Hi Lena, the rental fleet has a gap. Small electronics shops keep asking for a benchtop soldering robot they can hire for a few months, and I want us to build our own four-axis one, 300 a year. These units get moved from site to site, run two shifts and aren't treated gently. Our technicians must reach the electronics with the machine standing on the bench.

Boards are up to 200 x 200 mm. They sit in our fixtures, which bolt down with M4 on a 20 mm grid, stand up to 80 mm above the table and weigh up to 8 kg with the board. The operator should load with the board clear of the head. The head has to carry 3 kg of tooling. The iron runs at 400 °C, turns at least 150 degrees either way to get between components, and comes back to a joint within 0.05 mm. Moves across the board should reach 600 mm/s. Pads mustn't be torn off by a hard landing. It cleans its own tip and feeds 0.5 to 1 mm wire from our 1 kg reels (17.5 mm bore, up to 60 mm wide).

On site there is 230 V and shop air at 0.4 to 0.5 MPa. Allow 350 W for drives and controls, with the soldering heater on top. The whole thing has to stay within 800 wide, 750 deep and 950 high, hoses included, with the teach pendant lying beside it. Two people carry it, so 50 kg at most. One stop button must kill motion, heat and wire feed even if the software has hung, and nothing may drop when it does. I need parts and assembly under 3,000 euros.

**Design reasoning**

**1. Travel follows from the board, the cleaner and the operator's hands**

The tip must cover 200 mm of board and also reach a cleaner beside it. The cleaner's axis is 167 mm left of the table's middle and the board ends 100 mm to the right, so X needs 267 mm. I take 300. Y also gets 300: at its front end a centred 200 mm board stands 43 mm ahead of the head's cover, free for loading. Z gets 100. The tip then rises to 105 mm above the table, over an 80 mm fixture, and still reaches the table with the iron lowered.

I estimate the moving head at 9 kg, so 13 kg with tooling and a full reel. The table with its load is about 9.5 kg.

**2. A bridge over a moving table**

- A single column with a cantilevered arm gives freer access. But 13 kg at 450 mm puts 57 N m into the column. Over its 422 mm above the base a 30 x 100 profile, with its thin side along the arm, turns 57,000 × 422 / (69,000 × 169,000) = 0.0021 rad, which is 0.9 mm at the arm's end. It would need a far heavier column, so it loses.
- A bridge that travels over a fixed table would have to move its own beam too.
- So the bridge is fixed, the table takes Y and the head takes X. The beam is 102 high and 98.5 deep. Its top and bottom walls alone, with 1,900,000 mm⁴, keep the bending at mid-span to 128 × 450³ / (48 × 69,000 × 1,900,000) = 0.002 mm.

**3. Profiles and plate instead of a casting**

A cast base would need heavy machining and eat into the 50 kg. Nine aluminium profiles, sawn to length, give hollow members with T-slots, ledges and screw bosses built in. At 300 a year their dies cost less than milling the same shapes from solid. Only the seats of rails, blocks, table and head are milled true. Dowels set the columns to base and beam, so knocks in transport do not rest on bolt friction alone.

**4. Belts across, with the motors inside**

- A 10 mm lead screw would need 3,600 rpm for 600 mm/s, where a stepper has little torque. A 20-tooth pulley with a 3 mm belt moves 60 mm a turn, so 600 rpm is enough.
- Reaching 600 mm/s in 0.12 s takes 13 × 5 = 65 N, and friction about 10 N more. I rate the axis at 70 N, or 0.67 N m at the pulley, with short peaks to 120 N for such starts, from a 1.2 N m NEMA 23 stepper.
- Servos with encoders would recover lost steps, but I leave them out for the price. Slips must then show at the home sensors between boards; that check is still to be programmed.
- X has two rails 60 mm apart. The tip hangs up to 383 mm below their middle, which multiplies any play between the rails by six. Y has one rail. An 80 N load at the table's edge rolls it with 80 × 98 = 7.8 N m, shared by two blocks.
- The X motor sits inside the beam and the Y motor under the bed, so neither adds to the outline.

**5. A lift that stays up**

The lift weighs about 5 kg with tooling, or 50 N. A 12 mm ball screw of 10 mm lead turns this into 0.08 N m, well inside the 0.45 N m motor. A ball screw runs back under load, so the motor has a power-off brake of 0.3 N m, which holds 188 N.

**6. Turning the iron without winding up its cables**

A slip ring for heater, thermocouple and air would be costly. A tied loop of cable and tube hangs from the head instead. A 4 mm cross pin in the shaft meets a fixed 4 mm pin at 26 mm radius, which leaves 171 degrees each way. A 3:1 belt turns the 15 mm shaft. Its two 6001 bearings are lightly preloaded, so they add no free play at the tip.

**7. A soft landing and a clean tip**

Lowering the whole lift onto a pad would put 5 kg behind the tip. A small air slide moves only the iron, with its wire needle and nozzle, through the last 15 mm. Its spring buffer gives way at 3 N, so at rest a pad feels that and the 3 N or so that these parts weigh.

The cleaner touches nothing. The tip dips 8 mm into a ring and an air jet blows the dross through a 26 mm throat into a box that lifts off its seat. The clamps on the hot barrel are stainless steel.

**8. One button, no software of our own in between**

The stop button breaks a separate 24 V rail. That drops the relay feeding all four drivers, the lift's brake, both air valves and the enable of the soldering controller, which runs heater and wire feed. The drivers' motors are set to 3, 3, 1.7 and 1.7 A. Even 9.4 A, with the board's fused 2 A for itself, brake, valves and fan, is 274 W at 24 V, so a 350 W supply is enough.

The leads of the lift and turning motors run through the base, up the hollow left column, into the beam and through a cable chain to the head.

**Bought parts:** rails, motors, belts, ball screw, air slide, feeder, iron, soldering controller, pendant, power supply, drivers and valves. At 300 a year none repays development.

**Making**

- Profiles: sawn, seats milled and masked, the rest powder coated; the X carriage is not painted.
- Sheet covers, tray and brackets: laser-cut, and folded where they need it, with bend radii equal to the thickness on most.
- Precision plates and bearing housings: milled 6061. The R housing carries both bearings in one bore.
- Shaft, pins, spacers, spindle and the cleaner's ring: turned.
- Dross box: stainless steel, with both ends welded on all round.

**Assembly and service**

1. Build the Y bed on the bench with rail, stops, motor, belt and saddle.
2. Bolt bed and side members between the cross plates, with T-nuts and decks.
3. Screw in the loaded electronics tray from below, then feet, front housing and rear panel.
4. Fit Y cover and table.
5. Complete the beam, then set left column, beam and right column on their dowels, and slide in the beam's front cover.
6. Build the lift on the head's back plate and hang it on the carriage.
7. Add chain, cables, head cover, feeder, iron, soldering controller and cleaner.

For service the rear panel comes off, then two screws free each deck. The saddle overlaps the decks' inner edges by 10 mm, so the table goes to the front, and each deck is tipped up at the rear and drawn back. The left deck also needs the cleaner removed.

**Check against the brief**

- Board 200 x 200: met. The tip reaches 133 mm right and passes the left edge; in Y the travel ends exactly on the board's front edge, so the fixture must set the board 5 mm further back, which leaves 38 mm at the cover.
- Fixture height 80: met, 105 under the raised tip.
- Loading clear of the head: met, 38 mm to the cover. The hanging cables come nearer, but stay above the fixture.
- M4 on a 20 mm grid: met, 76 threads. Four places go to the table's own screws.
- 8 kg on the table, 3 kg on the head: brake force met, 188 N for a 50 N lift. A start of the head needs 75 N, so drive force hangs on the motor test below. The guides' load and the stiffness at the table's edge, on one rail, are to be tested.
- Turn of 150 degrees: met by the pins, 171; that the tied loop follows so far is to be tested.
- 600 mm/s: the gearing allows it; motor torque at speed is to be tested.
- Return within 0.05 mm: to be tested. The X motor's field holds with about 126 × 2π / 1.2 = 660 N/mm, so 10 N of friction costs 0.015 mm.
- Landing force: about 6 N at rest, half spring and half weight. The blow of 0.3 kg at up to 100 mm/s comes on top, so the flow controls must be set by the measured peak; pad damage to be tested.
- Tip at 400 °C: the clamps suit it, and so does the cleaner's stainless steel ring. A PTFE ring would have to rely on the 10 mm gap round the tip, and PTFE gives off toxic fumes at 400 °C. The air line and the PTFE wire tube end on parts that hang from the hot barrel: their heat must be measured, and the metal between lengthened if they get too warm.
- Tip cleaning, two-shift use and rough transport: to be tested.
- Wire and reels: both fit, with a feeder for 0.5 to 1.2 mm and a spindle 17 across and 65 long, but the reel's hold is to be tested. Each start in X can push the reel against its retainer. At 18 mm across, that would be a thin lip over a 17.5 mm bore, so it has 30 mm, which covers the bore by 6 mm all round.
- Size: met for the machine, about 715 x 670 x 833 with chain and wire tube at their widest. The pendant's lead lies in a loop at the front left, which reaches 65 mm further forward and makes it about 735 deep. A loop of 150 mm would make it 820, so any spare lead is coiled beside the machine. The mains and signal plugs and the shop's hose are not in the model yet and must be drawn, as only 15 mm of depth are left. A reel 100 mm across raises the height to about 870. The guard is not counted here: whether it fits into the 800 width with the pendant outside it must still be drawn.
- Mass: 45 kg estimated as drawn. Guard, brakes and the other changes may use up the rest of the 50, so the machine must be weighed with them.
- 230 V: met, supply and soldering controller take 100 to 240 V.
- 350 W: met as drawn, 274 W at most, or about 320 from the mains at 85 % efficiency. The belt brakes must be added to this sum.
- Shop air: met, at 0.4 MPa the slide lifts with 26 N against 3 N.
- Stop: not met yet. The circuit cuts the drivers, but X and Y coast on. Heat and wire feed rely on how the soldering controller obeys its enable input, which is to be tested. There is one relay and no second channel. Two monitored relays in series, each on its own contact of the button, must take its place and also switch the brakes, the air valves and the soldering controller's mains, so that neither a welded contact nor hung software defeats the button. Their type, their room on the tray and the way the mains reach the soldering controller have to be worked out.
- Nothing drops: met for the lift, by its brake, and for the iron as long as there is shop air. Missed if the air fails too, as the iron can then sink its 15 mm. A return spring must lift the 3 N or so that hang there, with plenty to spare for friction and the pull of cable and tubes, and the buffer then be set anew for the landing. The spring's force and its place on the slide have to be worked out.
- Electronics reached on the bench: met from above, and sideways for the fuse block and part of the board, which lie under the Y bed. The power supply's own screws go in from below, so it could not be changed there if they held it to the tray. They hold it to a 2 mm carrier plate instead, which four nuts fix from above.
- 3,000 euros: not costed; parts and assembly must be priced before release. Profiles, open-loop steppers and the bought soldering set serve it.

Other trade-offs: X and Y have no brake, so they coast into rubber buffers after a stop and must be tied for transport. The head can run on for 13 × 0.6² / (2 × 10) = 0.23 m, so both belt drives need power-off brakes, weak enough to keep the feet down; room for them has to be found. With the head at the left, the X motor's 120 N peak could lift the right feet, so the controller must ramp that axis, to a limit still to be worked out. The machine has no guard of its own. It needs one, with an interlocked front door that stops the axes, and guard, brakes and the other changes together may weigh 5 kg at most. The model below has neither guard nor belt brakes yet, nor the two stop relays with their wiring, nor the iron's return spring, and all of them hold up its release.

design.py (build123d, millimetres) builds the pieces and their assembly, and ends with product, the parts list, where each made piece names the folder of its shop programs. Its other words: bodies: what moves as one, the first standing still; joins: how the copies of a body hold; joints: a tree, each at 0 in the pose drawn; stops: copies that meet at the end of a range; loops: pins that close a linkage; couples: gears, screws, belts and cables; cables: drawn only; order: each copy with the way it comes from, and how far; show: about six seconds of the product at work; beside: lies by the product; carries: the load of its use; yearly: how many are made in a year; spec: the ratings, loads, sizes and flows of such a product; drives: what moves each axis; tools: tool points with their payload; unit: two parts of one bought reducer or screw. Part 1 of 5:

FILE: design.py
"""Benchtop four-axis soldering robot: table Y, head X, lift Z, turn R, with an air-slide iron and a wire feeder."""
import functools
import itertools
import math

from build123d import *


UP, DOWN, LEFT, RIGHT, FRONT, BACK = (0, 0, 1), (0, 0, -1), (-1, 0, 0), (1, 0, 0), (0, -1, 0), (0, 1, 0)
CUT = Mode.SUBTRACT
PITCH = {3: 0.5, 4: 0.7, 5: 0.8, 6: 1.0, 8: 1.25}  # ISO metric coarse
CLEAR = {3: 3.4, 4: 4.5, 5: 5.5, 6: 6.6}  # ISO 273, medium
CBORE = {3: 6.5, 4: 8, 5: 10, 6: 11}
CLINCH_HOLE = 4.2  # for M3 self-clinching nuts and standoffs
RING_FIT = 0.01  # a ball bearing's outer ring in its N7 seat
TIGHT, SLIP, DOWEL_L, DOWEL_HOLE = {4: 3.99, 5: 4.99}, {4: 4.03, 5: 5.03}, 12, 8  # reamed holes for ISO 2338 dowels, which stand half in each piece
SEAT_STOCK, DATUM_H = 0.5, 2  # the guides' seats are extruded proud and milled true, with a shoulder for the rail to lie against


def pm(half, about=0):
    return about - half, about + half


def row(count, pitch, about=0):
    return tuple(about + (k - (count - 1) / 2) * pitch for k in range(count))


def grid(*axes):
    """Every combination of the given coordinates."""
    return list(itertools.product(*(a if isinstance(a, tuple) else (a,) for a in axes)))


def polar(radius, degrees):
    return radius * math.cos(math.radians(degrees)), radius * math.sin(math.radians(degrees))


def root(rising, low, high):
    """Where a rising function passes zero."""
    for _ in range(40):
        middle = (low + high) / 2
        low, high = (middle, high) if rising(middle) < 0 else (low, middle)
    return low


# ---------------------------------------------------------------- axes
TRAVEL, Z_TRAVEL, IRON_STROKE, OVERRUN = 300, 100, 15, 3  # each slide overruns to a rubber buffer
R_STOP_D, R_STOP_AT, R_STOP_Z, R_STOP_L, R_CROSS_L = 4, 26, -27, 16, 35  # a cross pin in the R shaft meets a pin under its housing from either side
R_SWING = 180 - math.degrees(math.asin(R_STOP_D / R_STOP_AT))
Y_POSE, Z_POSE, R_POSE = 100, 75, -30

# ---------------------------------------------------------------- base
BASE_W, BASE_H, BASE_D = 450, 110, 554.5
FOOT_D, FOOT_H, FOOT_X, FOOT_SUNK, SIDE_FLOOR = 20, 15, 210, 7, 9
DECK_Z = FOOT_H + BASE_H
SIDE_Y, SIDE_L, SIDE_W, SIDE_WALL = 42, 490, 25, 3
BASE_MID = SIDE_Y + SIDE_L / 2
SLOT_MOUTH, SLOT_LIP, SLOT_W, SLOT_DEPTH = 6.2, 2, 11, 6.5  # T-slot 6 of the 20 series
TOP_SLOT_X, SIDE_SLOT_Z, SIDE_PORT_X = 211, (22, 82), 16
LEDGE_X, LEDGE_W, LEDGE_T, DECK_LEDGE = 187, 22, 7, 6
TRAY_T, TRAY_W, TRAY_SCREW_Y, FOOT_Y = 2, 399, row(4, 150), pm(195)
HARNESS_D, HARNESS_Z, DOWEL_BAND = 26, 52, (8, 12)
CROSS_T, CROSS_W, CROSS_PLAY = 8, 442, 0.6  # the coated front housing and rear panel slip over its top edge
CROSS_WINDOWS = ((-131, 67, 126, 72), (131, 67, 126, 72), (0, 59, 110, 56))  # x, z, width, height
SKIN_SCREW_X = row(4, 120)
DECK_T, DECK_W, DECK_X, DECK_FLANGE, DECK_SCREW_X, TIE_Z = 1.5, 140, 129.5, 15, pm(45), 116
NOSE_WALL, NOSE_OUT, NOSE_STEP, NOSE_KNEE, NOSE_TOP, CAP_T = 2.5, 18, 36, 70, 22, 4
NOSE_PORTS = ((5, 4.5), (-12.5, 66.5), (24, 104))
BUTTON_X, STOP_X, BUTTON_HOLE, STOP_HOLE = (12, 62, 162), 112, 19.5, 16.5
SLOPE = Plane((0, (NOSE_TOP - NOSE_OUT) / 2, (NOSE_KNEE + BASE_H) / 2), x_dir=RIGHT, z_dir=(0, -1, 1))
ROCKER_X, SOCKET_X, PANEL_Z, ROCKER_CUT = 153, -149, 19, (28, 22)
DSUB_SHELL, DSUB_CUT, DSUB_SCREWS = (19.3, 10.7), (20, 11.4), 25  # IEC 60807 D-sub, shell E
IO_SHELL, IO_CUT, IO_SCREWS = (57.7, 10.7), (58.5, 11.4), 63.5  # shell C
JACK_D, JACK_PITCH, JACK_HOLE, JACK_HEX, JACK_H, JACK_THREADS, JACK_GRIP = 2.84, 0.635, 3.1, 4.75, 4.8, (7, 4.3), 19  # 4-40 UNC jack posts and screws
REAR_T, REAR_D = 2.5, BASE_D - SIDE_Y - SIDE_L
REAR_RELIEF = 2 * REAR_T + 1  # each flange ends so far short of the corner
REAR_SCREW_Z, REAR_SPACER_L, REAR_SPACER_THREADS = (37, 67), REAR_D - REAR_T - CROSS_T, (6, 8)
FAN_AT, FAN_SIZE, FAN_SCREWS = (102, 53), 60, 50
INLET_AT, INLET_CUT, INLET_SCREWS = (168, 53), (28, 32), 36  # IEC 60320 C14 with fuse
IO_AT, LINK_AT, AIR_AT, LINK_HOLE, AIR_HOLE = (-130, 72), (-110, 40), (-180, 68), 16.5, 12.5

# electronics on the tray, from its middle
SUPPLY_AT, SUPPLY_SIZE, SUPPLY_SCREWS = (115, 100), (115, 215, 30), grid(pm(25), pm(75), 0)
CARRIER_SIZE, CARRIER_NUTS, SUPPLY_HEAD = (90, 242, 2), grid(pm(38), pm(115), 0), 9  # the supply's plate is held from above, and the heads under it stand in holes of the tray
DRIVER_AT, DRIVER_SIZE, DRIVER_SCREWS = grid((-150, -95), (-85, 65)), (34, 118, 76), grid(0, pm(56), 0)
BOARD_AT, BOARD_SIZE, BOARD_LIFT, BOARD_CORNER, BOARD_HOLE = (70, -135), (160, 110, 1.6), 10, 3, 3.2
BOARD_SCREWS = grid(row(3, 75), pm(50), 0)
BOARD_PLUGS = {"supply": (-56, 48), "fan": (-38, 48), "relay": (-26, 48), "brake": (-14, 48), "slide valve": (14, 48), "blow valve": (26, 48), "controller": (48, 48), "signals": (72, 0),
               **{f"{axis} driver": (-72, y) for axis, y in zip("RZYX", row(4, 18))}, **{f"{axis} home": (x, -48) for axis, x in zip("XYZR", row(4, 12, -28))},
               "pendant": (-61, -48), "buttons": (16, -48), "stop": (36, -48)}
RELAY_AT, RELAY_SCREWS = (120, -45), grid(pm(32), 0, 0)
FUSES_AT, FUSES_SCREWS, FUSE_WAYS, FUSE_SEAT, FUSE_BLADES = (20, -10), grid(0, pm(40), 0), row(4, 16), 16, pm(4.65)
VALVE_AT, VALVE_SCREWS = grid((-150, -115), 185), grid(0, pm(10), 0)
EARTH_AT, VENT_AT = (165, 225), grid(row(12, 12, -90), -190)
NOSE_EARTH_AT, REAR_EARTH_AT, FRAME_EARTH_AT = (128, 22), (190, 88), (61.5, 104)  # on the front housing, rear panel and cross plate

# ---------------------------------------------------------------- guides and belt drives
RAIL_W, RAIL_H, RAIL_PITCH, RAIL_L, Z_RAIL_L = 15, 10, 40, 440, 240  # MGN15
BLOCK_L, BLOCK_W, BLOCK_H, BLOCK_SCREWS = 42, 32, 16, (20, 25)  # MGN15C
BIG_MOTOR, BIG_MOTOR_L, BIG_BOLTS, BIG_PILOT, BIG_FLANGE = 57, 55, 47.14, 38.1, 5.5  # NEMA 23
SMALL_MOTOR, SMALL_MOTOR_L, SMALL_BOLTS, SMALL_PILOT, BRAKE_L = 42, 40, 31, 22, 30  # NEMA 17
# A belt drive is laid out along x from the carriage's home place, z above the floor of its lane.
BELT_PITCH, PULLEY_TEETH, PULLEY_D, PULLEY_FLANGE, BELT_T, BELT_Z = 3, 20, 18.34, 25, 1.2, (3, 18)  # HTD 3M
IDLER_AT, MOTOR_AT, WEB_T, PULLEY_WINDOW = -56, 343, 6, (36, 28)
MOTOR_PLATE_T, MOTOR_PLATE_SCREWS, MOTOR_SLOT = 5, grid((-62, -40), pm(23), 0), 15
BELT_SQUEEZE = 0.2  # the strap presses so far into the belt's back before it seats on the clamp's heel
CLAMP_L, CLAMP_TOP, CLAMP_HEEL, STRAP_T, FLAG_T = 30, 30, PULLEY_D / 2 + BELT_T - BELT_SQUEEZE, 3, 1
STRAP_X, STRAP_Z, CLAMP_X, CLAMP_Y = pm(4), 22, pm(11), 5.5
GROOVE_X, GROOVE_W, GROOVE_DEPTH = row(9, BELT_PITCH), 1.5, 1.2  # narrower than the 1.75 of an HTD 3M tooth, which is wedged on both flanks
SENSOR_AT, SENSOR_SCREWS, SENSOR_LEAD = -30, grid(-7, pm(4), 0), 4.5
PIN_SHANK, PIN_COLLAR, PIN_JOURNAL, IDLER_Z = 6, 7.5, 5, (1.5, 19.5)
PIN_FLANGE, PIN_SEAT, PIN_TAIL, PIN_THREAD = (14, 1), 4.5, 13, 7
BUFFER_D, BELT_BUFFER_D, BUFFER_L, STUD_L = 10, 15, 15, 5  # the lift has the thin buffers, the two belt axes the thick ones

# ---------------------------------------------------------------- table axis, z from the deck
Y_W, Y_H, Y_END_T, Y_SKIRT = 118, 25, 3, 13
BED_FLOOR, BED_SEAT, BED_LANE, BED_PORT_X = -24, -7, -23, 52
Y_LOW_PORT, Y_TOP_PORT = (44, 6), (55, 20.5)
SADDLE_L, SADDLE_W, SADDLE_TOP, Y_BLOCK_AT = 128, 140, 16, pm(40)
SADDLE_LAND, SADDLE_RIB = 34, (16, 21)
TABLE_W, TABLE_D, TABLE_T, TABLE_Z = 196, 150, 10, 29
TABLE_GRID, TABLE_SCREWS = grid(row(10, 20), row(8, 20), TABLE_T), grid(pm(65), pm(30), 0)
Y_BUFFER_Z, Y_STOP_AT = 14, TRAVEL / 2 + OVERRUN + SADDLE_L / 2 + BUFFER_L
Y_STOP_T, Y_STOP_H, Y_STOP_FOOT, Y_STOP_SCREW = 12, 28, (11.5, 5), -5.5

# ---------------------------------------------------------------- bridge; the beam's y from its face, z from its middle
COLUMN_W, COLUMN_D, COLUMN_Y, COLUMN_CAP_T, COLUMN_PANEL = 30, 100, 428, 3, 70
COLUMN_WALL, COLUMN_BOLT_Y, COLUMN_PORT_Y = 6, pm(40, 50), pm(30.5, 50)
BEAM_Z, BEAM_H, BEAM_D, BEAM_WALL, BEAM_BACK, REAR_COVER_T = 547, 102, 98.5, 4, 3.5, 1.5
BEAM_SEAT, BEAM_LANE, RAIL_Z, BEAM_PORTS = 26, 32, pm(30), grid((32, 90), pm(40))
BEAM_WINDOW, BEAM_ENTRY_Y, BEAM_HARNESS_X, REAR_COVER_SCREWS = (110, 32), 61, -200, grid(row(3, 190), 0, pm(40))
BEAM_DOWELS, HAND_WINDOW = grid(32, pm(25)), ((-180, 0), (70, 56))
RAIL_WALLS = (RAIL_Z[0] - RAIL_W / 2, RAIL_Z[1] + RAIL_W / 2 + 1)  # the lower rail lies against its wall, and the carriage aligns the upper one
COVER_L, COVER_H, COVER_FLAT, COVER_OUT, COVER_KNEE, COVER_T, COVER_RIBS = 510, 76, 58, 10, 6, 2, row(5, 5)
COVER_SCREW_X, COVER_SCREW_Z = 248, pm(15)
CARRIAGE_L, CARRIAGE_GAP, CARRIAGE_FACE, X_BLOCK_AT = 114, 72, -22, pm(22)
HEAD_SCREW_X, HEAD_SCREW_Z, X_BUFFER_AT = pm(46), pm(35), (6.5, 21)
CHAIN_LINKS, CHAIN_PITCH, CHAIN_H, CHAIN_W, CHAIN_R, CHAIN_FLEX = 21, 26, 23, 40, 42, 37
CHAIN_Y, CHAIN_START, CHAIN_END, CHAIN_TAB, CHAIN_SCREWS = 495, -145, -106, 22, pm(9)
CHAIN_LAND = 5  # the chain lies on a land along the beam, from which it clears the column's cap and its screws
CONTROLLER_SIZE, CONTROLLER_AT = (107, 195, 243), (-263, 350, 113)
BRACKET_T, BRACKET_Z, BRACKET_Y = 8, pm(35, 250), (412, 537)
REGULATOR_Z, REGULATOR_DROP = pm(10, 340), 100

# ---------------------------------------------------------------- head: x from its middle, y from the back plate's face, z from the cover's rim
HEAD_X, HEAD_Z, HEAD_W, HEAD_H, HEAD_R, HEAD_T = -154.5, 478, 125, 331, 12, 1.2
HEAD_LID_T = 1.5  # of the deck's sheet, stiff enough to tumble
HEAD_FRONT, HEAD_STEP, PLATE_T, PLATE_W, PILLAR_L = -116, 126, 10, 122.2, 60
HEAD_Y = COLUMN_Y + CARRIAGE_FACE - PLATE_T
HEAD_COVER_Z, PILLARS, HEAD_WINDOW = (12, 118), grid(pm(48), 0, (150, 312)), (-18, 280, 36, 30)
GROMMET_AT, GROMMET_HOLE = (-20, 136), 20
R_AXIS, SCREW_AXIS, R_MOTOR_AXIS = (-12.5, -59), (36, -30), (38, -88.7)
Z_RAIL_AT, Z_LOW, Z_BLOCK_AT = 120, 68, pm(42)
SLIDE_W, SLIDE_T, SLIDE_H, SLIDE_SUNK, Z_FLAG_AT, R_FLAG_Z = 48, 12, 130, 5.5, 40, 45
HOUSING_H, HOUSING_FRONT, LUG_T, HOUSING_SCREWS = 44, -22, 23, grid(pm(17), 0, pm(13))
R_BEARING, R_LIP, R_PLATE_T, R_PLATE_SCREWS = (12, 28, 8), 3, 3, grid(pm(18.5), pm(16.5), 0)  # 6001
R_END_PLAY = 0.1  # of the two bearings together; the inner spacer is faced to suit each pair
R_SLACK = (3, 1)  # the R motor slides so far in, to take the belt over the flanges, and out
R_SHAFT_D, R_SHAFT_END, R_SHOULDER, R_END_FLAT = 15, (10, 28), -173, 4.5
R_SHAFT_TOP, R_THREAD, R_FLAT = 54, 9, (5, 37)  # the flat's distance from the axis and its lower end
R_SPACER_D, R_SPACER_H, R_TEETH, R_PULLEY_D, R_BELT_T = 16, 6, (20, 60), (12.2, 37.7), 0.8  # GT2
SCREW_LEAD, SCREW_D, NUT_D, NUT_SCREWS = 10, 12, 24, [(*polar(16, a), 0) for a in (45, 135, 225, 315)]
Z_BRACKET_W, Z_BRACKET_FRONT, Z_BRACKET_SCREWS, Z_BUFFER_AT = 46, -22, pm(11), (17.5, 22.5)
Z_BRACKET_DOWELS, Z_DATUM_AT, Z_DATUM_H = (-19, 0), pm(100), 3  # the Z rail lies against two dowels
CLIP_D, CLIP_BORE, CLIP_T, CLIP_SCREW, CLIP_AT = 10.4, 8, 2.4, 9, ((-53.5, 134), (-17, -11))  # on the back plate, and on the R housing outside the cross pin's sweep
Z_FOOT, Z_BEARING, Z_MOTOR = (16, 12), (187, 15), (247, 8)  # underside and thickness of each bracket
SUPPORT_D, SUPPORT_SCREWS = 28, [(*polar(17.5, a), 0) for a in (45, 135, 225, 315)]  # FK8
FEEDER_PLATE_T, FEEDER_PLATE_X, FEEDER_PLATE_Z, FEEDER_PLATE_HOLE = 5, -141.5, (138, 307), (-74, 296)
FEEDER_AT, FEEDER_SIZE, FEEDER_SCREWS = (-125.5, 129), (60.5, 74, 117), grid((10, 50), 0, (25, 100))
WIRE_AT, ROLLER_Z, ROLLER_D, FEEDER_SOCKET = (-12, -54), 72, (14, 12), (25, 0, 62)
ARM_AT, ARM_TURN, ARM_W, ARM_T, ARM_H, ARM_FOOT, ARM_SCREWS = (23, -36), 22, 42, 3, 93.5, 22, grid(14, pm(10), 0)
SPINDLE_D, SPINDLE_L, SPINDLE_FLANGE, RETAINER_D, RETAINER_L = 17, 65, (27, 3), 30, 13
SHELF_T, SHELF_W, SHELF_LEG, SHELF_SCREWS, HEAD_HARNESS_X, HEAD_HARNESS_D = 3, 40, 26, pm(12), -28, 32

# ---------------------------------------------------------------- soldering unit, from the shoulder of the R shaft
COLLAR_D, COLLAR_H, BAR_Y, SLIT, PINCH_Y = 22, 17, (-28, 22), 1.5, 12
BAR_Z = -(COLLAR_H + R_SHAFT_END[1]) / 2
ANGLE_T, ANGLE_PIVOT, ANGLE_ARC, ANGLE_SCREWS = 5, -52, 14, pm(6)
AIR_SLIDE_Z, AIR_SLIDE_BACK, HOLDER_Y, HOLDER_W, HOLDER_Z, HOLDER_SCREWS = (-108, -32), -14, (-9, 11), 30, (-112, -84), grid(pm(10), 0, pm(8, -98))
GRIP_D, BARREL_D, TIP_Z = 12, 9, -203.5
NEEDLE_CLAMP_Z, ROD_D, ROD_AT, ROD_Z, ROD_BEND, ROD_R, ROD_TAIL = (-140, -161), 4, (-10, 6), (-132, -176), 40, 8, 13.5
SMALL_CLAMP_T, ROD_CLAMP_Y, STEM_D, NOZZLE_Z, NEEDLE_AT = 8, (-11, 6), 3, -171, 9

# ---------------------------------------------------------------- tip cleaner and pendant
CLEANER_PLATE, CLEANER_PLATE_AT, CLEANER_SCREW_Y, CLEANER_SLOT = (110, 106, 4), (-185, 367), pm(47), 21
CLEANER_BOX, CLEANER_BOX_AT, CLEANER_T = (70, 82, 39), (-176, 346), 1.5
POST_D, POST_H, POST_AT = 16, 43, grid((-186, -154), 400)
SEAT_SIZE, SEAT_Y, BOX_PIN, BOX_PINS = (62, 96, 3), 16, (5, 6), grid(0, pm(24), 0)  # the box drops into the seat on two pins, and lifts off to be emptied
RING_D, RING_TOP_D, RING_H, RING_SPIGOT, RING_THROAT = 48, 42, 12, 36, 26
CLEANING_Z = -10  # with the iron's slide out, the tip is then 8 inside the ring, and the jet passes it into the box
PENDANT_AT, PENDANT_TURN, PENDANT_T = (-301, 90), -5, 28
PLUG_SIZE, LEAD_D, FERRITE, FERRITE_AT = (34, 32, 15), 6, (19, 36), ((-330, -10, -160), (-182, -84, -160))  # x, y, heading

# ---------------------------------------------------------------- the tied loop from the head to the iron
BUNDLE_D, BUNDLE_OFF, BUNDLE_Y, TIE_MOUNT_Z = 12, 8, 372, (563, 555, 486)
LOOP_FROM_HEAD = [(-231, 362, 444), (-244, 350, 412), (-258, 328, 370), (-263, 305, 340), (-258, 280, 324), (-243, 262, 339)]
LOOP_TO_IRON = [(-221, 256, 364), (-196, 256, 396)]
RISER_GRIP, RISER = (12.5, 5.5), [(-277, 590, 320), (-275, 578, 380), (-274, 564, 446), (-268, 552, 535), (-263, 543, 582)]  # the tied leads from the controller up to the chain


# ---------------------------------------------------------------- places worked out from the sizes
def chain_pivots(straight):
    """The cable chain's pivots, from its fixed end: a straight run on the beam, half a turn, and the run back."""
    def track(s):
        turn = min(max(s - straight, 0) / CHAIN_R, math.pi)
        return min(s, straight) + CHAIN_R * math.sin(turn) - max(s - straight - math.pi * CHAIN_R, 0), CHAIN_R * (1 - math.cos(turn))
    run = [0]
    for _ in range(CHAIN_LINKS):
        run.append(root(lambda s: math.dist(track(s), track(run[-1])) - CHAIN_PITCH, run[-1], run[-1] + 2 * CHAIN_PITCH))
    return [track(s) for s in run]


@functools.cache
def chain_bends(x):
    """The angle at each pivot when the head has run x from home."""
    pivots = chain_pivots(root(lambda straight: CHAIN_START + chain_pivots(straight)[-1][0] - CHAIN_END - x, 0, CHAIN_LINKS * CHAIN_PITCH - math.pi * CHAIN_R))
    ways = [0, *(math.degrees(math.atan2(abs(b[1] - a[1]), b[0] - a[0])) for a, b in zip(pivots, pivots[1:])), 180]
    return [after - before for before, after in zip(ways, ways[1:])]


BASE = Pos(0, 0, FOOT_H)
DECK = Pos(0, BASE_MID, DECK_Z)
TRAY = Pos(0, BASE_MID, FOOT_H + TRAY_T)
REAR = Pos(0, BASE_D, FOOT_H)
BEAM = Pos(0, COLUMN_Y, BEAM_Z)
COLUMN_H = BEAM_Z + BEAM_H / 2 - FOOT_H
SADDLE = DECK * Pos(0, Y_POSE - TRAVEL / 2, 0)
CARRIAGE = BEAM * Pos(-TRAVEL / 2, 0, 0)
BED_DRIVE = Location(Plane((BED_LANE, -TRAVEL / 2, BED_FLOOR), x_dir=BACK, z_dir=UP))
BEAM_DRIVE = Location(Plane((-TRAVEL / 2, BEAM_LANE, 0), x_dir=RIGHT, z_dir=FRONT))
DRIVES = (DECK * BED_DRIVE, BEAM * BEAM_DRIVE)
CLAMPS = (DRIVES[0] * Pos(Y_POSE, 0, 0), DRIVES[1])
HEAD = Pos(HEAD_X, HEAD_Y, HEAD_Z)
SLIDE = HEAD * Pos(*R_AXIS, Z_LOW + Z_POSE)
SLIDE_BACK = -R_AXIS[1] - BLOCK_H
SLIDE_FACE = SLIDE_BACK - SLIDE_T
NUT_AT = (SCREW_AXIS[0] - R_AXIS[0], SCREW_AXIS[1] - R_AXIS[1])
R_MOTOR_AT = (R_MOTOR_AXIS[0] - R_AXIS[0], R_MOTOR_AXIS[1] - R_AXIS[1])
R_MOTOR_WAY = math.degrees(math.atan2(R_MOTOR_AT[1], R_MOTOR_AT[0]))
IRON = SLIDE * Pos(0, 0, R_SHOULDER) * Rot(0, 0, R_POSE)
HEAD_REAR = PLATE_T + PILLAR_L
FEEDER = HEAD * Pos(FEEDER_AT[0], HEAD_REAR, FEEDER_AT[1])
FEEDER_ARM = Pos(*ARM_AT, FEEDER_SIZE[2]) * Rot(0, 0, ARM_TURN)
Z_SENSOR = Location(Plane((R_AXIS[0] - SLIDE_W / 2 - FLAG_T / 2, 0, Z_LOW + Z_TRAVEL + Z_FLAG_AT - SENSOR_AT), x_dir=DOWN, z_dir=FRONT))
Z_FLAG = Location(Plane((-SLIDE_W / 2 - FLAG_T / 2, -R_AXIS[1], Z_FLAG_AT), x_dir=DOWN, z_dir=FRONT))
R_SENSOR = Location(Plane((0, SLIDE_FACE, R_FLAG_Z + FLAG_T / 2), x_dir=LEFT, z_dir=FRONT))
CLIPS = (Location(Plane((CLIP_AT[0][0], 0, CLIP_AT[0][1]), x_dir=RIGHT, z_dir=FRONT)), Location(Plane((-SLIDE_W / 2, *CLIP_AT[1]), x_dir=BACK, z_dir=LEFT)))
ROD_KNEE = Pos(ROD_AT[0] - ROD_R, ROD_AT[1], ROD_Z[1]) * Rot(0, ROD_BEND, 0) * Pos(ROD_R, 0, 0)
ROD_CLAMPS = (Pos(*ROD_AT, NOZZLE_Z), ROD_KNEE * Pos(0, 0, -NEEDLE_AT))
PENDANT = Pos(*PENDANT_AT, 0) * Rot(0, 0, PENDANT_TURN)
PLUGS = (BASE * Pos(SOCKET_X, -1, PANEL_Z), PENDANT * Pos(0, -1, PENDANT_T / 2))
CHAIN = [Pos(CHAIN_START, CHAIN_Y, BEAM_Z + BEAM_H / 2 + CHAIN_LAND + CHAIN_H / 2)]
for angle in chain_bends(0):
    CHAIN.append(CHAIN[-1] * Pos(CHAIN_PITCH if len(CHAIN) > 1 else 0, 0, 0) * Rot(0, -angle, 0))
SHELF = Pos(CHAIN[-1].position.X - CHAIN_TAB, HEAD_Y + HEAD_REAR + FEEDER_PLATE_T, CHAIN[-1].position.Z - CHAIN_H / 2)
SHELF_AT = SHELF.position - HEAD.position
CLEANER = Pos(*CLEANER_BOX_AT, DECK_Z + CLEANER_PLATE[2] + POST_H + SEAT_SIZE[2])
RING_AT = (HEAD_X + R_AXIS[0] - CLEANER_BOX_AT[0], HEAD_Y + R_AXIS[1] - CLEANER_BOX_AT[1])


# ================================================================ features
def moved(place, points):
    return [tuple((place * Pos(*p)).position) for p in points]


def seats(points, way, place=Location()):
    """A place at each point whose -z looks along way: where a drill enters or a screw's head bears."""
    return [place * Location(Plane(p, z_dir=-Vector(way))) for p in points]


def block(x, y, z, mode=Mode.ADD):
    """A box between the limits x, y and z."""
    with Locations((min(x), min(y), min(z))):
        Box(abs(x[1] - x[0]), abs(y[1] - y[0]), abs(z[1] - z[0]), align=Align.MIN, mode=mode)


def boss(points, way, d, length, mode=Mode.ADD):
    with Locations(*seats(points, way)):
        Cylinder(d / 2, length, align=(Align.CENTER, Align.CENTER, Align.MAX), mode=mode)


def drill(points, way, d, depth):
    boss(points, way, d, depth, CUT)


def tap(points, way, m, depth):
    """Blind threads, with three pitches of core hole below them."""
    drill(points, way, m, depth)
    drill(points, way, round(m - PITCH[m] + 0.01, 1), depth + 3 * PITCH[m])


def counterbore(points, way, m, sunk, depth):
    drill(points, way, CLEAR[m], depth)
    drill(points, way, CBORE[m], sunk)


def countersink(points, way, m, depth):
    """For ISO 10642 heads."""
    drill(points, way, CLEAR[m], depth)
    with Locations(*seats(points, way)):
        Cone(CLEAR[m] / 2, 1.12 * m, 1.12 * m - CLEAR[m] / 2, align=(Align.CENTER, Align.CENTER, Align.MAX), mode=CUT)


def pad(plane, points, size, radius, depth, mode=Mode.ADD):
    """Round-cornered rectangles on a plane, extruded by depth."""
    with BuildSketch(plane, mode=Mode.PRIVATE) as sketch:
        with Locations(*points):
            RectangleRounded(*size, radius)
    extrude(sketch.sketch, depth, dir=plane.z_dir, mode=mode)


def outline(points, mode=Mode.ADD):
    area = sum(a[0] * b[1] - a[1] * b[0] for a, b in zip(points, [*points[1:], points[0]]))
    Polygon(*(points if area > 0 else points[::-1]), align=None, mode=mode)


def both_sides(half):
    return [*half, *((-x, y) for x, y in half[::-1])]


def above_and_below(half):
    return [*half, *((x, -y) for x, y in half[::-1])]


def patch(x, y, mode=Mode.ADD):
    outline([(x[0], y[0]), (x[1], y[0]), (x[1], y[1]), (x[0], y[1])], mode)


def discs(points, d, mode=Mode.ADD):
    with Locations(*points):
        Circle(d / 2, mode=mode)


def corners(sketch, points):
    return [v for v in sketch.vertices() if any(math.dist((v.X, v.Y), p) < 0.01 for p in points)]


def turned(profile):
    """Revolves a profile of (radius, z) about z."""
    with BuildSketch(Plane.XZ, mode=Mode.PRIVATE) as sketch:
        outline(profile)
    revolve(sketch.sketch, Axis.Z)


def folded(plane, path, thickness, radius, span):
    """A strip of sheet whose outer face follows path with the metal on its left, bent at each corner to the inside radius."""
    ways = [(Vector(b) - Vector(a)).normalized() for a, b in zip(path, path[1:])]
    lefts = [Vector(-w.Y, w.X) * thickness for w in ways]
    shifts = [lefts[0], *(a + b for a, b in zip(lefts, lefts[1:])), lefts[-1]]
    inner = [(p[0] + s.X, p[1] + s.Y) for p, s in zip(path, shifts)]
    with BuildSketch(mode=Mode.PRIVATE) as sketch:
        outline([*path, *inner[::-1]])
        fillet(corners(sketch, inner[1:-1]), radius)
        fillet(corners(sketch, path[1:-1]), radius + thickness)
    extrude(plane.offset(min(span)) * sketch.sketch, abs(span[1] - span[0]), dir=plane.z_dir)


def along_x(section, length):
    extrude(Plane.YZ.offset(-length / 2) * section, length, dir=RIGHT)


def along_y(section, length):
    extrude(Plane.XZ.offset(length / 2) * section, length, dir=BACK)


def block_screws(at, z):
    """The four screws of each guide block on a rail along x."""
    return [p for x in at for p in grid(pm(BLOCK_SCREWS[0] / 2, x), pm(BLOCK_SCREWS[1] / 2), z)]


def rail_holes(length):
    return row(length // RAIL_PITCH, RAIL_PITCH)


def lane_features(drive):
    """What a belt drive needs in the web that carries it: pulley window, idler pin, home sensor."""
    plane = Plane(drive)
    way = tuple(-plane.z_dir)
    pad(plane, [(MOTOR_AT, 0)], PULLEY_WINDOW, 12, -WEB_T, CUT)
    drill(moved(drive, [(IDLER_AT, 0, 0)]), way, PIN_SHANK, WEB_T)
    drill(moved(drive * Pos(SENSOR_AT, 0, 0), SENSOR_SCREWS), way, 3, WEB_T)
    drill(moved(drive, [(SENSOR_AT, 0, 0)]), way, SENSOR_LEAD, WEB_T)


# ================================================================ base
def side_section():
    """x inward from the outer face, y up."""
    slot_x, low, high = BASE_W / 2 - TOP_SLOT_X, *SIDE_SLOT_Z
    with BuildSketch() as section:
        patch((0, SIDE_W), (0, BASE_H))
        fillet(corners(section, grid(0, (0, BASE_H))), 1.5)
        patch((SIDE_W, SIDE_W + LEDGE_W), (TRAY_T, TRAY_T + LEDGE_T))
        patch((SIDE_W, SIDE_W + DECK_LEDGE), (BASE_H - DECK_T - SIDE_WALL, BASE_H - DECK_T))
        patch(pm(SLOT_MOUTH / 2, slot_x), (BASE_H - SLOT_LIP, BASE_H), CUT)
        patch(pm(SLOT_W / 2, slot_x), (BASE_H - SLOT_DEPTH, BASE_H - SLOT_LIP), CUT)
        for z in SIDE_SLOT_Z:
            patch((0, SLOT_LIP), pm(SLOT_MOUTH / 2, z), CUT)
            patch((SLOT_LIP, SLOT_DEPTH), pm(SLOT_W / 2, z), CUT)
        for span in ((SIDE_FLOOR, low - 8), (low + 8, high - 8), (high + 8, BASE_H - SLOT_DEPTH - SIDE_WALL)):
            patch((SIDE_WALL, SIDE_W - SIDE_WALL), span, CUT)
        patch((0, DOWEL_BAND[0]), pm(DOWEL_BAND[1] / 2, HARNESS_Z))
        discs(grid(SIDE_PORT_X, SIDE_SLOT_Z), 5, CUT)
    return section.sketch


def side_member(hand):
    """The column stands toward +y on the left member (hand 1), and toward -y on the right one (-1)."""
    along_y(side_section(), SIDE_L)
    drill(grid(SIDE_PORT_X, -SIDE_L / 2, SIDE_SLOT_Z), BACK, 6, 15)
    drill(grid(SIDE_PORT_X, SIDE_L / 2, SIDE_SLOT_Z), FRONT, 6, 15)
    drill(grid(BASE_W / 2 - LEDGE_X, TRAY_SCREW_Y, TRAY_T), UP, 4, LEDGE_T)
    drill(grid(BASE_W / 2 - FOOT_X, FOOT_Y, 0), UP, 5, SIDE_FLOOR)
    drill([(0, hand * (COLUMN_Y + y - BASE_MID), HARNESS_Z) for y in COLUMN_BOLT_Y], RIGHT, TIGHT[5], DOWEL_BAND[0])


def make_right_side():
    with BuildPart() as side:
        side_member(-1)
    return side.part


def make_left_side():
    with BuildPart() as side:
        side_member(1)
        drill([(0, COLUMN_Y + COLUMN_D / 2 - BASE_MID, HARNESS_Z)], RIGHT, HARNESS_D, SIDE_W)
    return side.part


FRAME_BOLTS = [*grid(pm(BASE_W / 2 - SIDE_PORT_X), 0, tuple(FOOT_H + z for z in SIDE_SLOT_Z)), *grid(pm(BED_PORT_X), 0, TIE_Z)]
DECK_SCREWS = [(side + x, 0, TIE_Z) for side in pm(DECK_X) for x in DECK_SCREW_X]
REAR_SCREWS = grid(pm(BASE_W / 2 - SIDE_PORT_X), 0, REAR_SCREW_Z)


def make_cross_plate():
    low, high = FOOT_H + NOSE_WALL, DECK_Z - NOSE_WALL - CROSS_PLAY
    with BuildPart() as plate:
        pad(Plane.XZ, [(0, (low + high) / 2)], (CROSS_W, high - low), 1, -CROSS_T)
        for x, z, width, height in CROSS_WINDOWS:
            pad(Plane.XZ, [(x, z)], (width, height), 5, -CROSS_T, CUT)
        drill(FRAME_BOLTS, BACK, CLEAR[6], CROSS_T)
        drill(DECK_SCREWS, BACK, CLEAR[3], CROSS_T)
        drill([(FRAME_EARTH_AT[0], 0, FRAME_EARTH_AT[1]), *moved(BASE, REAR_SCREWS)], BACK, 4, CROSS_T)
        tap(grid(SKIN_SCREW_X, CROSS_T / 2, low), UP, 4, 8)
    return plate.part


def make_deck():
    """Two studs hook it into the front cross plate; with its two rear screws out it lifts off the electronics."""
    half, bend = SIDE_L / 2, 2 * DECK_T
    with BuildPart() as deck:
        folded(Plane.YZ, [(half, -DECK_FLANGE), (half, 0), (-half, 0), (-half, -DECK_FLANGE)], DECK_T, DECK_T, pm(DECK_W / 2 - DECK_LEDGE - 1))
        block(pm(DECK_W / 2), pm(half - bend - DECK_T), (-DECK_T, 0))
        drill(grid(DECK_SCREW_X, -half, TIE_Z - DECK_Z), BACK, 3, DECK_T)
        drill(grid(DECK_SCREW_X, half, TIE_Z - DECK_Z), FRONT, CLINCH_HOLE, DECK_T)
    return deck.part


def tray_points(at, screws):
    return [(x + u, y + v, 0) for x, y in (at if isinstance(at, list) else [at]) for u, v, _ in screws]


def make_tray():
    with BuildPart() as tray:
        pad(Plane.XY, [(0, 0)], (TRAY_W, SIDE_L - 1), 2, -TRAY_T)
        pad(Plane.XY, VENT_AT, (5, 50), 2.4, -TRAY_T, CUT)
        drill(grid(pm(LEDGE_X), TRAY_SCREW_Y, 0), DOWN, CLEAR[4], TRAY_T)
        drill(tray_points(SUPPLY_AT, SUPPLY_SCREWS), DOWN, SUPPLY_HEAD, TRAY_T)
        drill(tray_points(BOARD_AT, BOARD_SCREWS), DOWN, CLINCH_HOLE, TRAY_T)
        drill([*tray_points(DRIVER_AT, DRIVER_SCREWS), *tray_points(RELAY_AT, RELAY_SCREWS), *tray_points(FUSES_AT, FUSES_SCREWS), *tray_points(SUPPLY_AT, CARRIER_NUTS), (*EARTH_AT, 0)], DOWN, 4, TRAY_T)
        drill(tray_points(VALVE_AT, VALVE_SCREWS), DOWN, 3, TRAY_T)
    return tray.part


def make_supply_carrier():
    with BuildPart() as carrier:
        pad(Plane.XY, [(0, 0)], CARRIER_SIZE[:2], 2, CARRIER_SIZE[2])
        drill(SUPPLY_SCREWS + CARRIER_NUTS, UP, CLEAR[4], CARRIER_SIZE[2])
    return carrier.part


NOSE = [(SIDE_Y, BASE_H), (NOSE_TOP, BASE_H), (-NOSE_OUT, NOSE_KNEE), (-NOSE_OUT, NOSE_STEP), (0, NOSE_STEP), (0, 0), (SIDE_Y, 0)]


def nose_section():
    """x backward, y up: an open shell with a solid screw boss in three of its corners."""
    wall, lean = NOSE_WALL, NOSE_WALL * math.tan(math.radians(22.5))
    inner = [(SIDE_Y, wall), (8.5, wall), (8.5, 7.5), (wall, 7.5), (wall, NOSE_STEP + wall), (wall - NOSE_OUT, NOSE_STEP + wall), (wall - NOSE_OUT, NOSE_KNEE - lean),
             (NOSE_TOP + lean, BASE_H - wall), (SIDE_Y, BASE_H - wall)]
    with BuildSketch() as section:
        outline(NOSE + inner)
        fillet(corners(section, NOSE[1:4] + NOSE[5:6]), 1.5)
        discs(NOSE_PORTS[1:], 7.5)
    return section.sketch


def make_front_housing():
    with BuildPart() as housing:
        along_x(nose_section(), CROSS_W)
        tap([(-CROSS_W / 2, *p) for p in NOSE_PORTS], RIGHT, 3, 8)
        tap([(CROSS_W / 2, *p) for p in NOSE_PORTS], LEFT, 3, 8)
        drill(moved(SLOPE.location, grid(BUTTON_X, 0, 0)), -SLOPE.z_dir, BUTTON_HOLE, NOSE_WALL)
        drill(moved(SLOPE.location, [(STOP_X, 0, 0)]), -SLOPE.z_dir, STOP_HOLE, NOSE_WALL)
        pad(Plane.XZ, [(ROCKER_X, PANEL_Z)], ROCKER_CUT, 3, -NOSE_WALL, CUT)
        pad(Plane.XZ, [(SOCKET_X, PANEL_Z)], DSUB_CUT, 3, -NOSE_WALL, CUT)
        drill(grid(pm(DSUB_SCREWS / 2, SOCKET_X), 0, PANEL_Z), BACK, JACK_HOLE, NOSE_WALL)
        drill([(*NOSE_EARTH_AT, 0)], UP, 4, NOSE_WALL)
        drill(grid(SKIN_SCREW_X, SIDE_Y - CROSS_T / 2, 0), UP, CLEAR[4], NOSE_WALL)
    return housing.part


def make_end_cap():
    with BuildPart() as cap:
        with BuildSketch(Plane.YZ) as sketch:
            outline(NOSE)
            fillet(corners(sketch, NOSE[1:6]), 1.5)
            discs(NOSE_PORTS, CLEAR[3], CUT)
        extrude(amount=CAP_T, dir=RIGHT)
    return cap.part


FAN_HOLES = grid(pm(FAN_SCREWS / 2, FAN_AT[0]), 0, pm(FAN_SCREWS / 2, FAN_AT[1]))


def make_rear_panel():
    half = BASE_W / 2
    with BuildPart() as panel:
        folded(Plane.YZ, [(-REAR_D, 0), (0, 0), (0, BASE_H), (-REAR_D, BASE_H)], REAR_T, REAR_T, pm(half - REAR_RELIEF))
        folded(Plane.XY, [(half, -REAR_D), (half, 0), (-half, 0), (-half, -REAR_D)], REAR_T, REAR_T, (REAR_RELIEF, BASE_H - REAR_RELIEF))
        for k, length in enumerate((24, 40, 48, 52, 48, 40, 24)):
            pad(Plane.XZ, [(FAN_AT[0], row(7, 7.5, FAN_AT[1])[k])], (length, 4.5), 2.2, REAR_T, CUT)
        pad(Plane.XZ, [INLET_AT], INLET_CUT, 3, REAR_T, CUT)
        pad(Plane.XZ, [IO_AT], IO_CUT, 3, REAR_T, CUT)
        drill([(LINK_AT[0], 0, LINK_AT[1])], FRONT, LINK_HOLE, REAR_T)
        drill([(AIR_AT[0], 0, AIR_AT[1])], FRONT, AIR_HOLE, REAR_T)
        drill(FAN_HOLES + REAR_SCREWS, FRONT, CLEAR[4], REAR_T)
        drill(grid(pm(INLET_SCREWS / 2, INLET_AT[0]), 0, INLET_AT[1]), FRONT, CLEAR[3], REAR_T)
        drill(grid(pm(IO_SCREWS / 2, IO_AT[0]), 0, IO_AT[1]), FRONT, JACK_HOLE, REAR_T)
        drill([(REAR_EARTH_AT[0], 0, REAR_EARTH_AT[1])], FRONT, 4, REAR_T)
    return panel.part


def make_motion_board():
    with BuildPart() as board:
        pad(Plane.XY, [(0, 0)], BOARD_SIZE[:2], BOARD_CORNER, BOARD_SIZE[2])
        drill(BOARD_SCREWS, UP, BOARD_HOLE, BOARD_SIZE[2])
    return board.part


# ================================================================ belt drives
def make_motor_plate():
    with BuildPart() as plate:
        with BuildSketch() as sketch:
            patch((-75, 29), pm(29))
            fillet(sketch.vertices(), 3)
            Circle(BIG_PILOT / 2 + 0.2, mode=CUT)
            with Locations(*MOTOR_PLATE_SCREWS):
                SlotOverall(MOTOR_SLOT, CLEAR[4] + 0.5, mode=CUT)
            discs(grid(pm(BIG_BOLTS / 2), pm(BIG_BOLTS / 2)), 4, CUT)
        extrude(amount=MOTOR_PLATE_T)
    return plate.part


def make_belt_clamp():
    low, step = BELT_Z[0] - 0.5, BELT_Z[1] + 0.5
    with BuildPart() as clamp:
        with BuildSketch(Plane.YZ.offset(-CLAMP_L / 2)):
            outline([(FLAG_T / 2, low), (PULLEY_D / 2, low), (PULLEY_D / 2, step), (CLAMP_HEEL, step), (CLAMP_HEEL, CLAMP_TOP), (FLAG_T / 2, CLAMP_TOP)])
        extrude(amount=CLAMP_L, dir=RIGHT)
        with BuildSketch(Plane.XZ.offset(-CLAMP_HEEL)):  # the strap presses the belt's teeth into these grooves
            with Locations(*grid(GROOVE_X, BELT_Z[1] / 2)):
                SlotCenterToCenter(BELT_Z[1], GROOVE_W, rotation=90)
        extrude(amount=BELT_T - BELT_SQUEEZE + GROOVE_DEPTH, dir=FRONT, mode=CUT)
        drill(grid(STRAP_X, 0, STRAP_Z), BACK, 3, CLAMP_HEEL)
        tap(grid(CLAMP_X, CLAMP_Y, CLAMP_TOP), DOWN, 3, 8)
    return clamp.part


def make_belt_strap():
    low, high = BELT_Z[0] - 0.5, CLAMP_TOP - 1
    with BuildPart() as strap:
        pad(Plane.XZ, [(0, (low + high) / 2)], (CLAMP_L, high - low), 2, -STRAP_T)
        countersink(grid(STRAP_X, STRAP_T, STRAP_Z), FRONT, 3, STRAP_T)
    return strap.part


def make_home_flag():
    with BuildPart() as flag:
        with BuildSketch(Plane.XZ.offset(-FLAG_T / 2)) as sketch:
            outline([(SENSOR_AT - 2, 8), (9, 8), (9, 27), (-9, 27), (-9, 14), (SENSOR_AT - 2, 14)])
            fillet(sketch.vertices(), 1)
            discs(grid(STRAP_X, STRAP_Z), CLEAR[3], CUT)
        extrude(amount=FLAG_T, dir=FRONT)
    return flag.part


PIN_GROOVE = (4, IDLER_Z[1] + 0.2, IDLER_Z[1] + 0.95)  # for DIN 6799 4: diameter, from, to
PIN_TOP, PIN_FITS = PIN_GROOVE[2] + 1.5, (PIN_SHANK / 2 + 0.015, PIN_JOURNAL / 2 - 0.01)  # the inner rings stand still, so they slide on
PIN_BELOW = [(1.9, -PIN_TAIL), (2.5, 0.6 - PIN_TAIL), (2.5, -PIN_SEAT), (PIN_FITS[0] - 0.3, -PIN_SEAT), (PIN_FITS[0], 0.3 - PIN_SEAT), (PIN_FITS[0], 0), (PIN_FLANGE[0] / 2, 0)]  # M5 tail
PIN_ABOVE = [(PIN_FITS[1] - 0.4, PIN_TOP), (PIN_FITS[1], PIN_TOP - 0.4), (PIN_FITS[1], IDLER_Z[0]), (PIN_COLLAR / 2, IDLER_Z[0]), (PIN_COLLAR / 2, PIN_FLANGE[1]), (PIN_FLANGE[0] / 2, PIN_FLANGE[1])]


def make_idler_pin():
    with BuildPart() as pin:
        turned([(0, -PIN_TAIL), *PIN_BELOW, *PIN_ABOVE[::-1], (0, PIN_TOP)])
        with BuildSketch(Plane.XZ):
            patch((PIN_GROOVE[0] / 2, PIN_JOURNAL), PIN_GROOVE[1:])
        revolve(axis=Axis.Z, mode=CUT)
    return pin.part


# ================================================================ table axis
def bed_section():
    half, under, ledge = Y_W / 2, BED_FLOOR - WEB_T, -DECK_T
    with BuildSketch() as section:
        outline(both_sides([(half, under), (half, ledge - 3), (half + DECK_LEDGE, ledge - 3), (half + DECK_LEDGE, ledge), (half, ledge), (half, 3), (47, 3), (47, Y_LOW_PORT[1]),
                            (41, Y_LOW_PORT[1]), (41, -1), (46, -1), (46, -15), (half - 3, -15), (half - 3, BED_FLOOR), (9, BED_FLOOR), (9, BED_SEAT + SEAT_STOCK)]))
        patch((RAIL_W / 2 - SEAT_STOCK, 11), (BED_FLOOR, BED_SEAT + DATUM_H))
        discs(grid(pm(Y_LOW_PORT[0]), Y_LOW_PORT[1]), 7.6)
    return section.sketch


def make_y_bed():
    near, far = moved(BED_DRIVE * Pos(MOTOR_AT, 0, -WEB_T), MOTOR_PLATE_SCREWS[::2]), moved(BED_DRIVE * Pos(MOTOR_AT, 0, -WEB_T), MOTOR_PLATE_SCREWS[1::2])
    with BuildPart() as bed:
        along_y(bed_section(), SIDE_L)
        block((-RAIL_W, RAIL_W / 2), pm(SIDE_L / 2), (BED_SEAT, BED_SEAT + DATUM_H), CUT)
        for y, way in ((-SIDE_L / 2, BACK), (SIDE_L / 2, FRONT)):
            tap(grid(pm(BED_PORT_X), y, TIE_Z - DECK_Z), way, 6, 15)
            tap(grid(pm(Y_LOW_PORT[0]), y, Y_LOW_PORT[1]), way, 4, 10)
        tap(grid(0, rail_holes(RAIL_L), BED_SEAT), DOWN, 3, 8)
        tap(grid(0, pm(Y_STOP_AT + Y_STOP_SCREW), BED_SEAT), DOWN, 5, 13)
        lane_features(BED_DRIVE)
        tap(near, UP, 4, 8)
        drill(far, UP, 4, WEB_T)
    return bed.part


def make_y_stop():
    """It stands on the rail's seat, and holds a buffer end-on to the saddle."""
    foot, low = Y_STOP_FOOT
    with BuildPart() as stop:
        pad(Plane.XY, [(0, (Y_STOP_T - foot) / 2)], (RAIL_W, Y_STOP_T + foot), 1, Y_STOP_H)
        block(pm(RAIL_W / 2), (-foot, 0), (low, Y_STOP_H), CUT)
        drill([(0, Y_STOP_SCREW, 0)], UP, CLEAR[5], low)
        tap([(0, 0, Y_BUFFER_Z - BED_SEAT)], BACK, 4, 7)
    return stop.part


def y_cover_section():
    half = Y_W / 2
    with BuildSketch() as section:
        outline(both_sides([(half, Y_H), (half, Y_SKIRT), (half - 2, Y_SKIRT), (half - 2, Y_H - 7.5), (half - 7, Y_H - 7.5), (half - 7, Y_H - 2)]))
        fillet(corners(section, grid(pm(half), Y_H)), 1.5)
    return section.sketch


def make_y_cover():
    with BuildPart() as cover:
        along_y(y_cover_section(), SIDE_L)
        for y, way in ((-SIDE_L / 2, BACK), (SIDE_L / 2, FRONT)):
            tap(grid(pm(Y_TOP_PORT[0]), y, Y_TOP_PORT[1]), way, 3, 8)
    return cover.part


def make_y_end_plate():
    with BuildPart() as plate:
        pad(Plane.XZ, [(0, Y_H / 2)], (Y_W, Y_H), 1.5, Y_END_T)
        drill(grid(pm(Y_LOW_PORT[0]), 0, Y_LOW_PORT[1]), FRONT, CLEAR[4], Y_END_T)
        drill(grid(pm(Y_TOP_PORT[0]), 0, Y_TOP_PORT[1]), FRONT, CLEAR[3], Y_END_T)
    return plate.part


SADDLE_SEAT = BED_SEAT + BLOCK_H


def saddle_section():
    """It clears the bed's ribs, dips under the cover's skirts and rises in two cheeks; a rib in its middle meets the buffers."""
    half, under, cheek, rib = SADDLE_W / 2, SADDLE_SEAT + SEAT_STOCK, TABLE_Z + SEAT_STOCK, SADDLE_RIB[0] / 2
    with BuildSketch() as section:
        outline(both_sides([(39, under), (39, 11), (49, 11), (49, 4.5), (half, 4.5), (half, cheek), (60, cheek), (60, 11.5), (55.5, 11.5), (55.5, SADDLE_TOP), (rib, SADDLE_TOP), (rib, SADDLE_RIB[1])]))
        patch((-39, -20), (BED_FLOOR + CLAMP_TOP, under))
        patch(pm(SADDLE_LAND / 2), pm(SEAT_STOCK, SADDLE_SEAT))
    return section.sketch


SADDLE_BLOCK_SCREWS = moved(Rot(0, 0, 90), block_screws(Y_BLOCK_AT, SADDLE_TOP))

SADDLE_CLAMP_SCREWS = grid(BED_LANE - CLAMP_Y, CLAMP_X, SADDLE_TOP)


def make_saddle():
    with BuildPart() as saddle:
        along_y(saddle_section(), SADDLE_L)
        block(pm(SADDLE_LAND / 2), pm(SADDLE_L / 2), (SADDLE_SEAT - SEAT_STOCK, SADDLE_SEAT), CUT)
        block(pm(SADDLE_W / 2), pm(SADDLE_L / 2), (TABLE_Z, TABLE_Z + SEAT_STOCK), CUT)
        drill(SADDLE_BLOCK_SCREWS + SADDLE_CLAMP_SCREWS, DOWN, CLEAR[3], 12)
        tap(moved(Pos(0, 0, TABLE_Z), TABLE_SCREWS), DOWN, 5, 10)
    return saddle.part


def make_table():
    free = [p for p in TABLE_GRID if all(math.dist(p[:2], s[:2]) > 10 for s in TABLE_SCREWS)]
    with BuildPart() as table:
        pad(Plane.XY, [(0, 0)], (TABLE_W, TABLE_D), 2, TABLE_T)
        drill(free, DOWN, 4, TABLE_T)
        counterbore(moved(Pos(0, 0, TABLE_T), TABLE_SCREWS), DOWN, 5, 6, TABLE_T)
    return table.part


# ================================================================ bridge
def column_section():
    """x outward from the inner face, y from the front face: a cable duct between two bolt chambers."""
    mid, inside = COLUMN_D / 2, (COLUMN_WALL, COLUMN_W - 4)
    with BuildSketch() as section:
        patch((0, COLUMN_W), (0, COLUMN_D))
        fillet(section.vertices(), 1)
        for face, edge in grid(((0, 1), (COLUMN_W - 1, COLUMN_W)), pm(COLUMN_PANEL / 2 - 0.75, mid)):  # the lines that frame each flank
            patch(face, pm(0.75, edge), CUT)
        for span in ((4, 16), pm(27, mid), (COLUMN_D - 16, COLUMN_D - 4)):
            patch(inside, span, CUT)
    return section.sketch


COLUMN_BOLTS = grid(COLUMN_WALL, COLUMN_BOLT_Y, SIDE_SLOT_Z) + [(COLUMN_WALL, y, BEAM_Z - FOOT_H + z) for y, z in BEAM_PORTS]


def make_right_column():
    beam = BEAM_Z - FOOT_H
    with BuildPart() as column:
        extrude(column_section(), COLUMN_H, dir=UP)
        drill(COLUMN_BOLTS, LEFT, CLEAR[6], COLUMN_WALL)
        drill([(COLUMN_W, y, z) for _, y, z in COLUMN_BOLTS], LEFT, CBORE[6], 4)
        drill(grid(0, COLUMN_BOLT_Y, HARNESS_Z) + [(0, y, beam + z) for y, z in BEAM_DOWELS], RIGHT, SLIP[5], COLUMN_WALL)
        tap(grid(COLUMN_W / 2, COLUMN_PORT_Y, COLUMN_H), DOWN, 4, 10)
        drill(grid(COVER_SCREW_X - BASE_W / 2, 0, tuple(beam + z for z in COVER_SCREW_Z)), BACK, 4, 4)
        drill([(0, X_BUFFER_AT[0], beam + X_BUFFER_AT[1])], RIGHT, 4, COLUMN_WALL)
    return column.part


def make_left_column():
    with BuildPart() as column:
        add(make_right_column())
        drill([(0, COLUMN_D / 2, HARNESS_Z), (0, BEAM_ENTRY_Y, BEAM_Z - FOOT_H)], RIGHT, HARNESS_D, COLUMN_WALL)
        tap(grid(COLUMN_W, COLUMN_PORT_Y, tuple(z - FOOT_H for z in BRACKET_Z)), LEFT, 4, 9.5)
        drill(grid(COLUMN_W / 2, COLUMN_D, tuple(z - FOOT_H for z in REGULATOR_Z)), FRONT, 4, 4)
        mirror(about=Plane.YZ, mode=Mode.REPLACE)
    return column.part


def make_column_cap():
    with BuildPart() as cap:
        pad(Plane.XY, [(0, COLUMN_D / 2)], (COLUMN_W, COLUMN_D), 1, COLUMN_CAP_T)
        drill(grid(0, COLUMN_PORT_Y, 0), UP, CLEAR[4], COLUMN_CAP_T)
    return cap.part


def beam_section():
    """x backward from the face, y up: a closed box behind two rail seats and the belt's lane."""
    top, inner, web = BEAM_H / 2, BEAM_H / 2 - BEAM_WALL, BEAM_LANE + WEB_T
    ledge, seat, wall = BEAM_SEAT - DATUM_H, BEAM_SEAT - SEAT_STOCK, -RAIL_WALLS[0] - SEAT_STOCK
    with BuildSketch() as section:
        outline(above_and_below([(BEAM_D, top), (0, top), (0, inner), (ledge, inner), (ledge, wall), (seat, wall), (seat, 19), (BEAM_LANE, 19)]))
        patch(pm(CHAIN_W / 2, CHAIN_Y - COLUMN_Y), (top, top + CHAIN_LAND))
        outline(above_and_below([(web, inner), (84, inner), (84, 34), (BEAM_D - BEAM_BACK, 34)]), CUT)
        for x in (20, 40):
            patch((x, x + 2), (top - 0.8, top), CUT)
        discs(BEAM_PORTS, 5, CUT)
    return section.sketch


CHAIN_FOOT_SCREWS = grid(CHAIN_START - CHAIN_TAB, tuple(CHAIN_Y - COLUMN_Y + y for y in CHAIN_SCREWS), BEAM_H / 2 + CHAIN_LAND)


def beam_motor_window():
    with BuildSketch(Plane.XZ.offset(-BEAM_D), mode=Mode.PRIVATE) as window:
        patch((BEAM_WINDOW[0], BASE_W / 2 + 8), pm(BEAM_WINDOW[1]))
        fillet(window.vertices(), 6)
    return window.sketch


def make_beam():
    half = BASE_W / 2
    with BuildPart() as beam:
        along_x(beam_section(), BASE_W)
        block(pm(half), (0, BEAM_SEAT), RAIL_WALLS, CUT)
        for x, way in zip(pm(half), (RIGHT, LEFT)):
            drill([(x, *p) for p in BEAM_PORTS], way, 6, 17)
            drill([(x, *p) for p in BEAM_DOWELS], way, TIGHT[5], DOWEL_HOLE)
        tap(grid(rail_holes(RAIL_L), BEAM_SEAT, RAIL_Z), BACK, 3, 8)
        lane_features(BEAM_DRIVE)
        drill(moved(BEAM_DRIVE * Pos(MOTOR_AT, 0, -WEB_T), MOTOR_PLATE_SCREWS), FRONT, 4, BEAM_LANE + WEB_T - BEAM_SEAT)
        extrude(beam_motor_window(), BEAM_BACK, dir=FRONT, mode=CUT)
        pad(Plane.XZ.offset(-BEAM_D), [HAND_WINDOW[0]], HAND_WINDOW[1], 10, BEAM_BACK, CUT)  # a hand leads the harness round its two bends here
        drill(moved(Pos(0, BEAM_D, 0), REAR_COVER_SCREWS), FRONT, 3, BEAM_D - BEAM_PORTS[-1][0])
        drill([(BEAM_HARNESS_X, CHAIN_Y - COLUMN_Y, BEAM_H / 2 + CHAIN_LAND)], DOWN, HARNESS_D, BEAM_WALL + CHAIN_LAND)
        drill(CHAIN_FOOT_SCREWS, DOWN, 3, BEAM_WALL + CHAIN_LAND)
    return beam.part


def make_beam_rear_cover():
    with BuildPart() as cover:
        pad(Plane.XZ, [(0, 0)], (BASE_W - 1, BEAM_H - 1), 2, -REAR_COVER_T)
        drill(REAR_COVER_SCREWS, BACK, CLEAR[3], REAR_COVER_T)
    return cover.part


def beam_cover_section():
    edge, flat = COVER_H / 2, COVER_FLAT / 2
    with BuildSketch() as section:
        outline(above_and_below([(-COVER_OUT, flat), (0, edge), (0, edge - 2.7), (COVER_T - COVER_OUT, flat - 0.9)]))
        fillet(corners(section, grid(-COVER_OUT, pm(flat))), COVER_KNEE)
        for z in COVER_RIBS:
            patch((-COVER_OUT, 0.4 - COVER_OUT), pm(0.8, z), CUT)
    return section.sketch


def make_beam_cover():
    with BuildPart() as cover:
        along_x(beam_cover_section(), COVER_L)
        drill(grid(pm(COVER_SCREW_X), -COVER_OUT, COVER_SCREW_Z), BACK, CLEAR[4], COVER_T)
    return cover.part
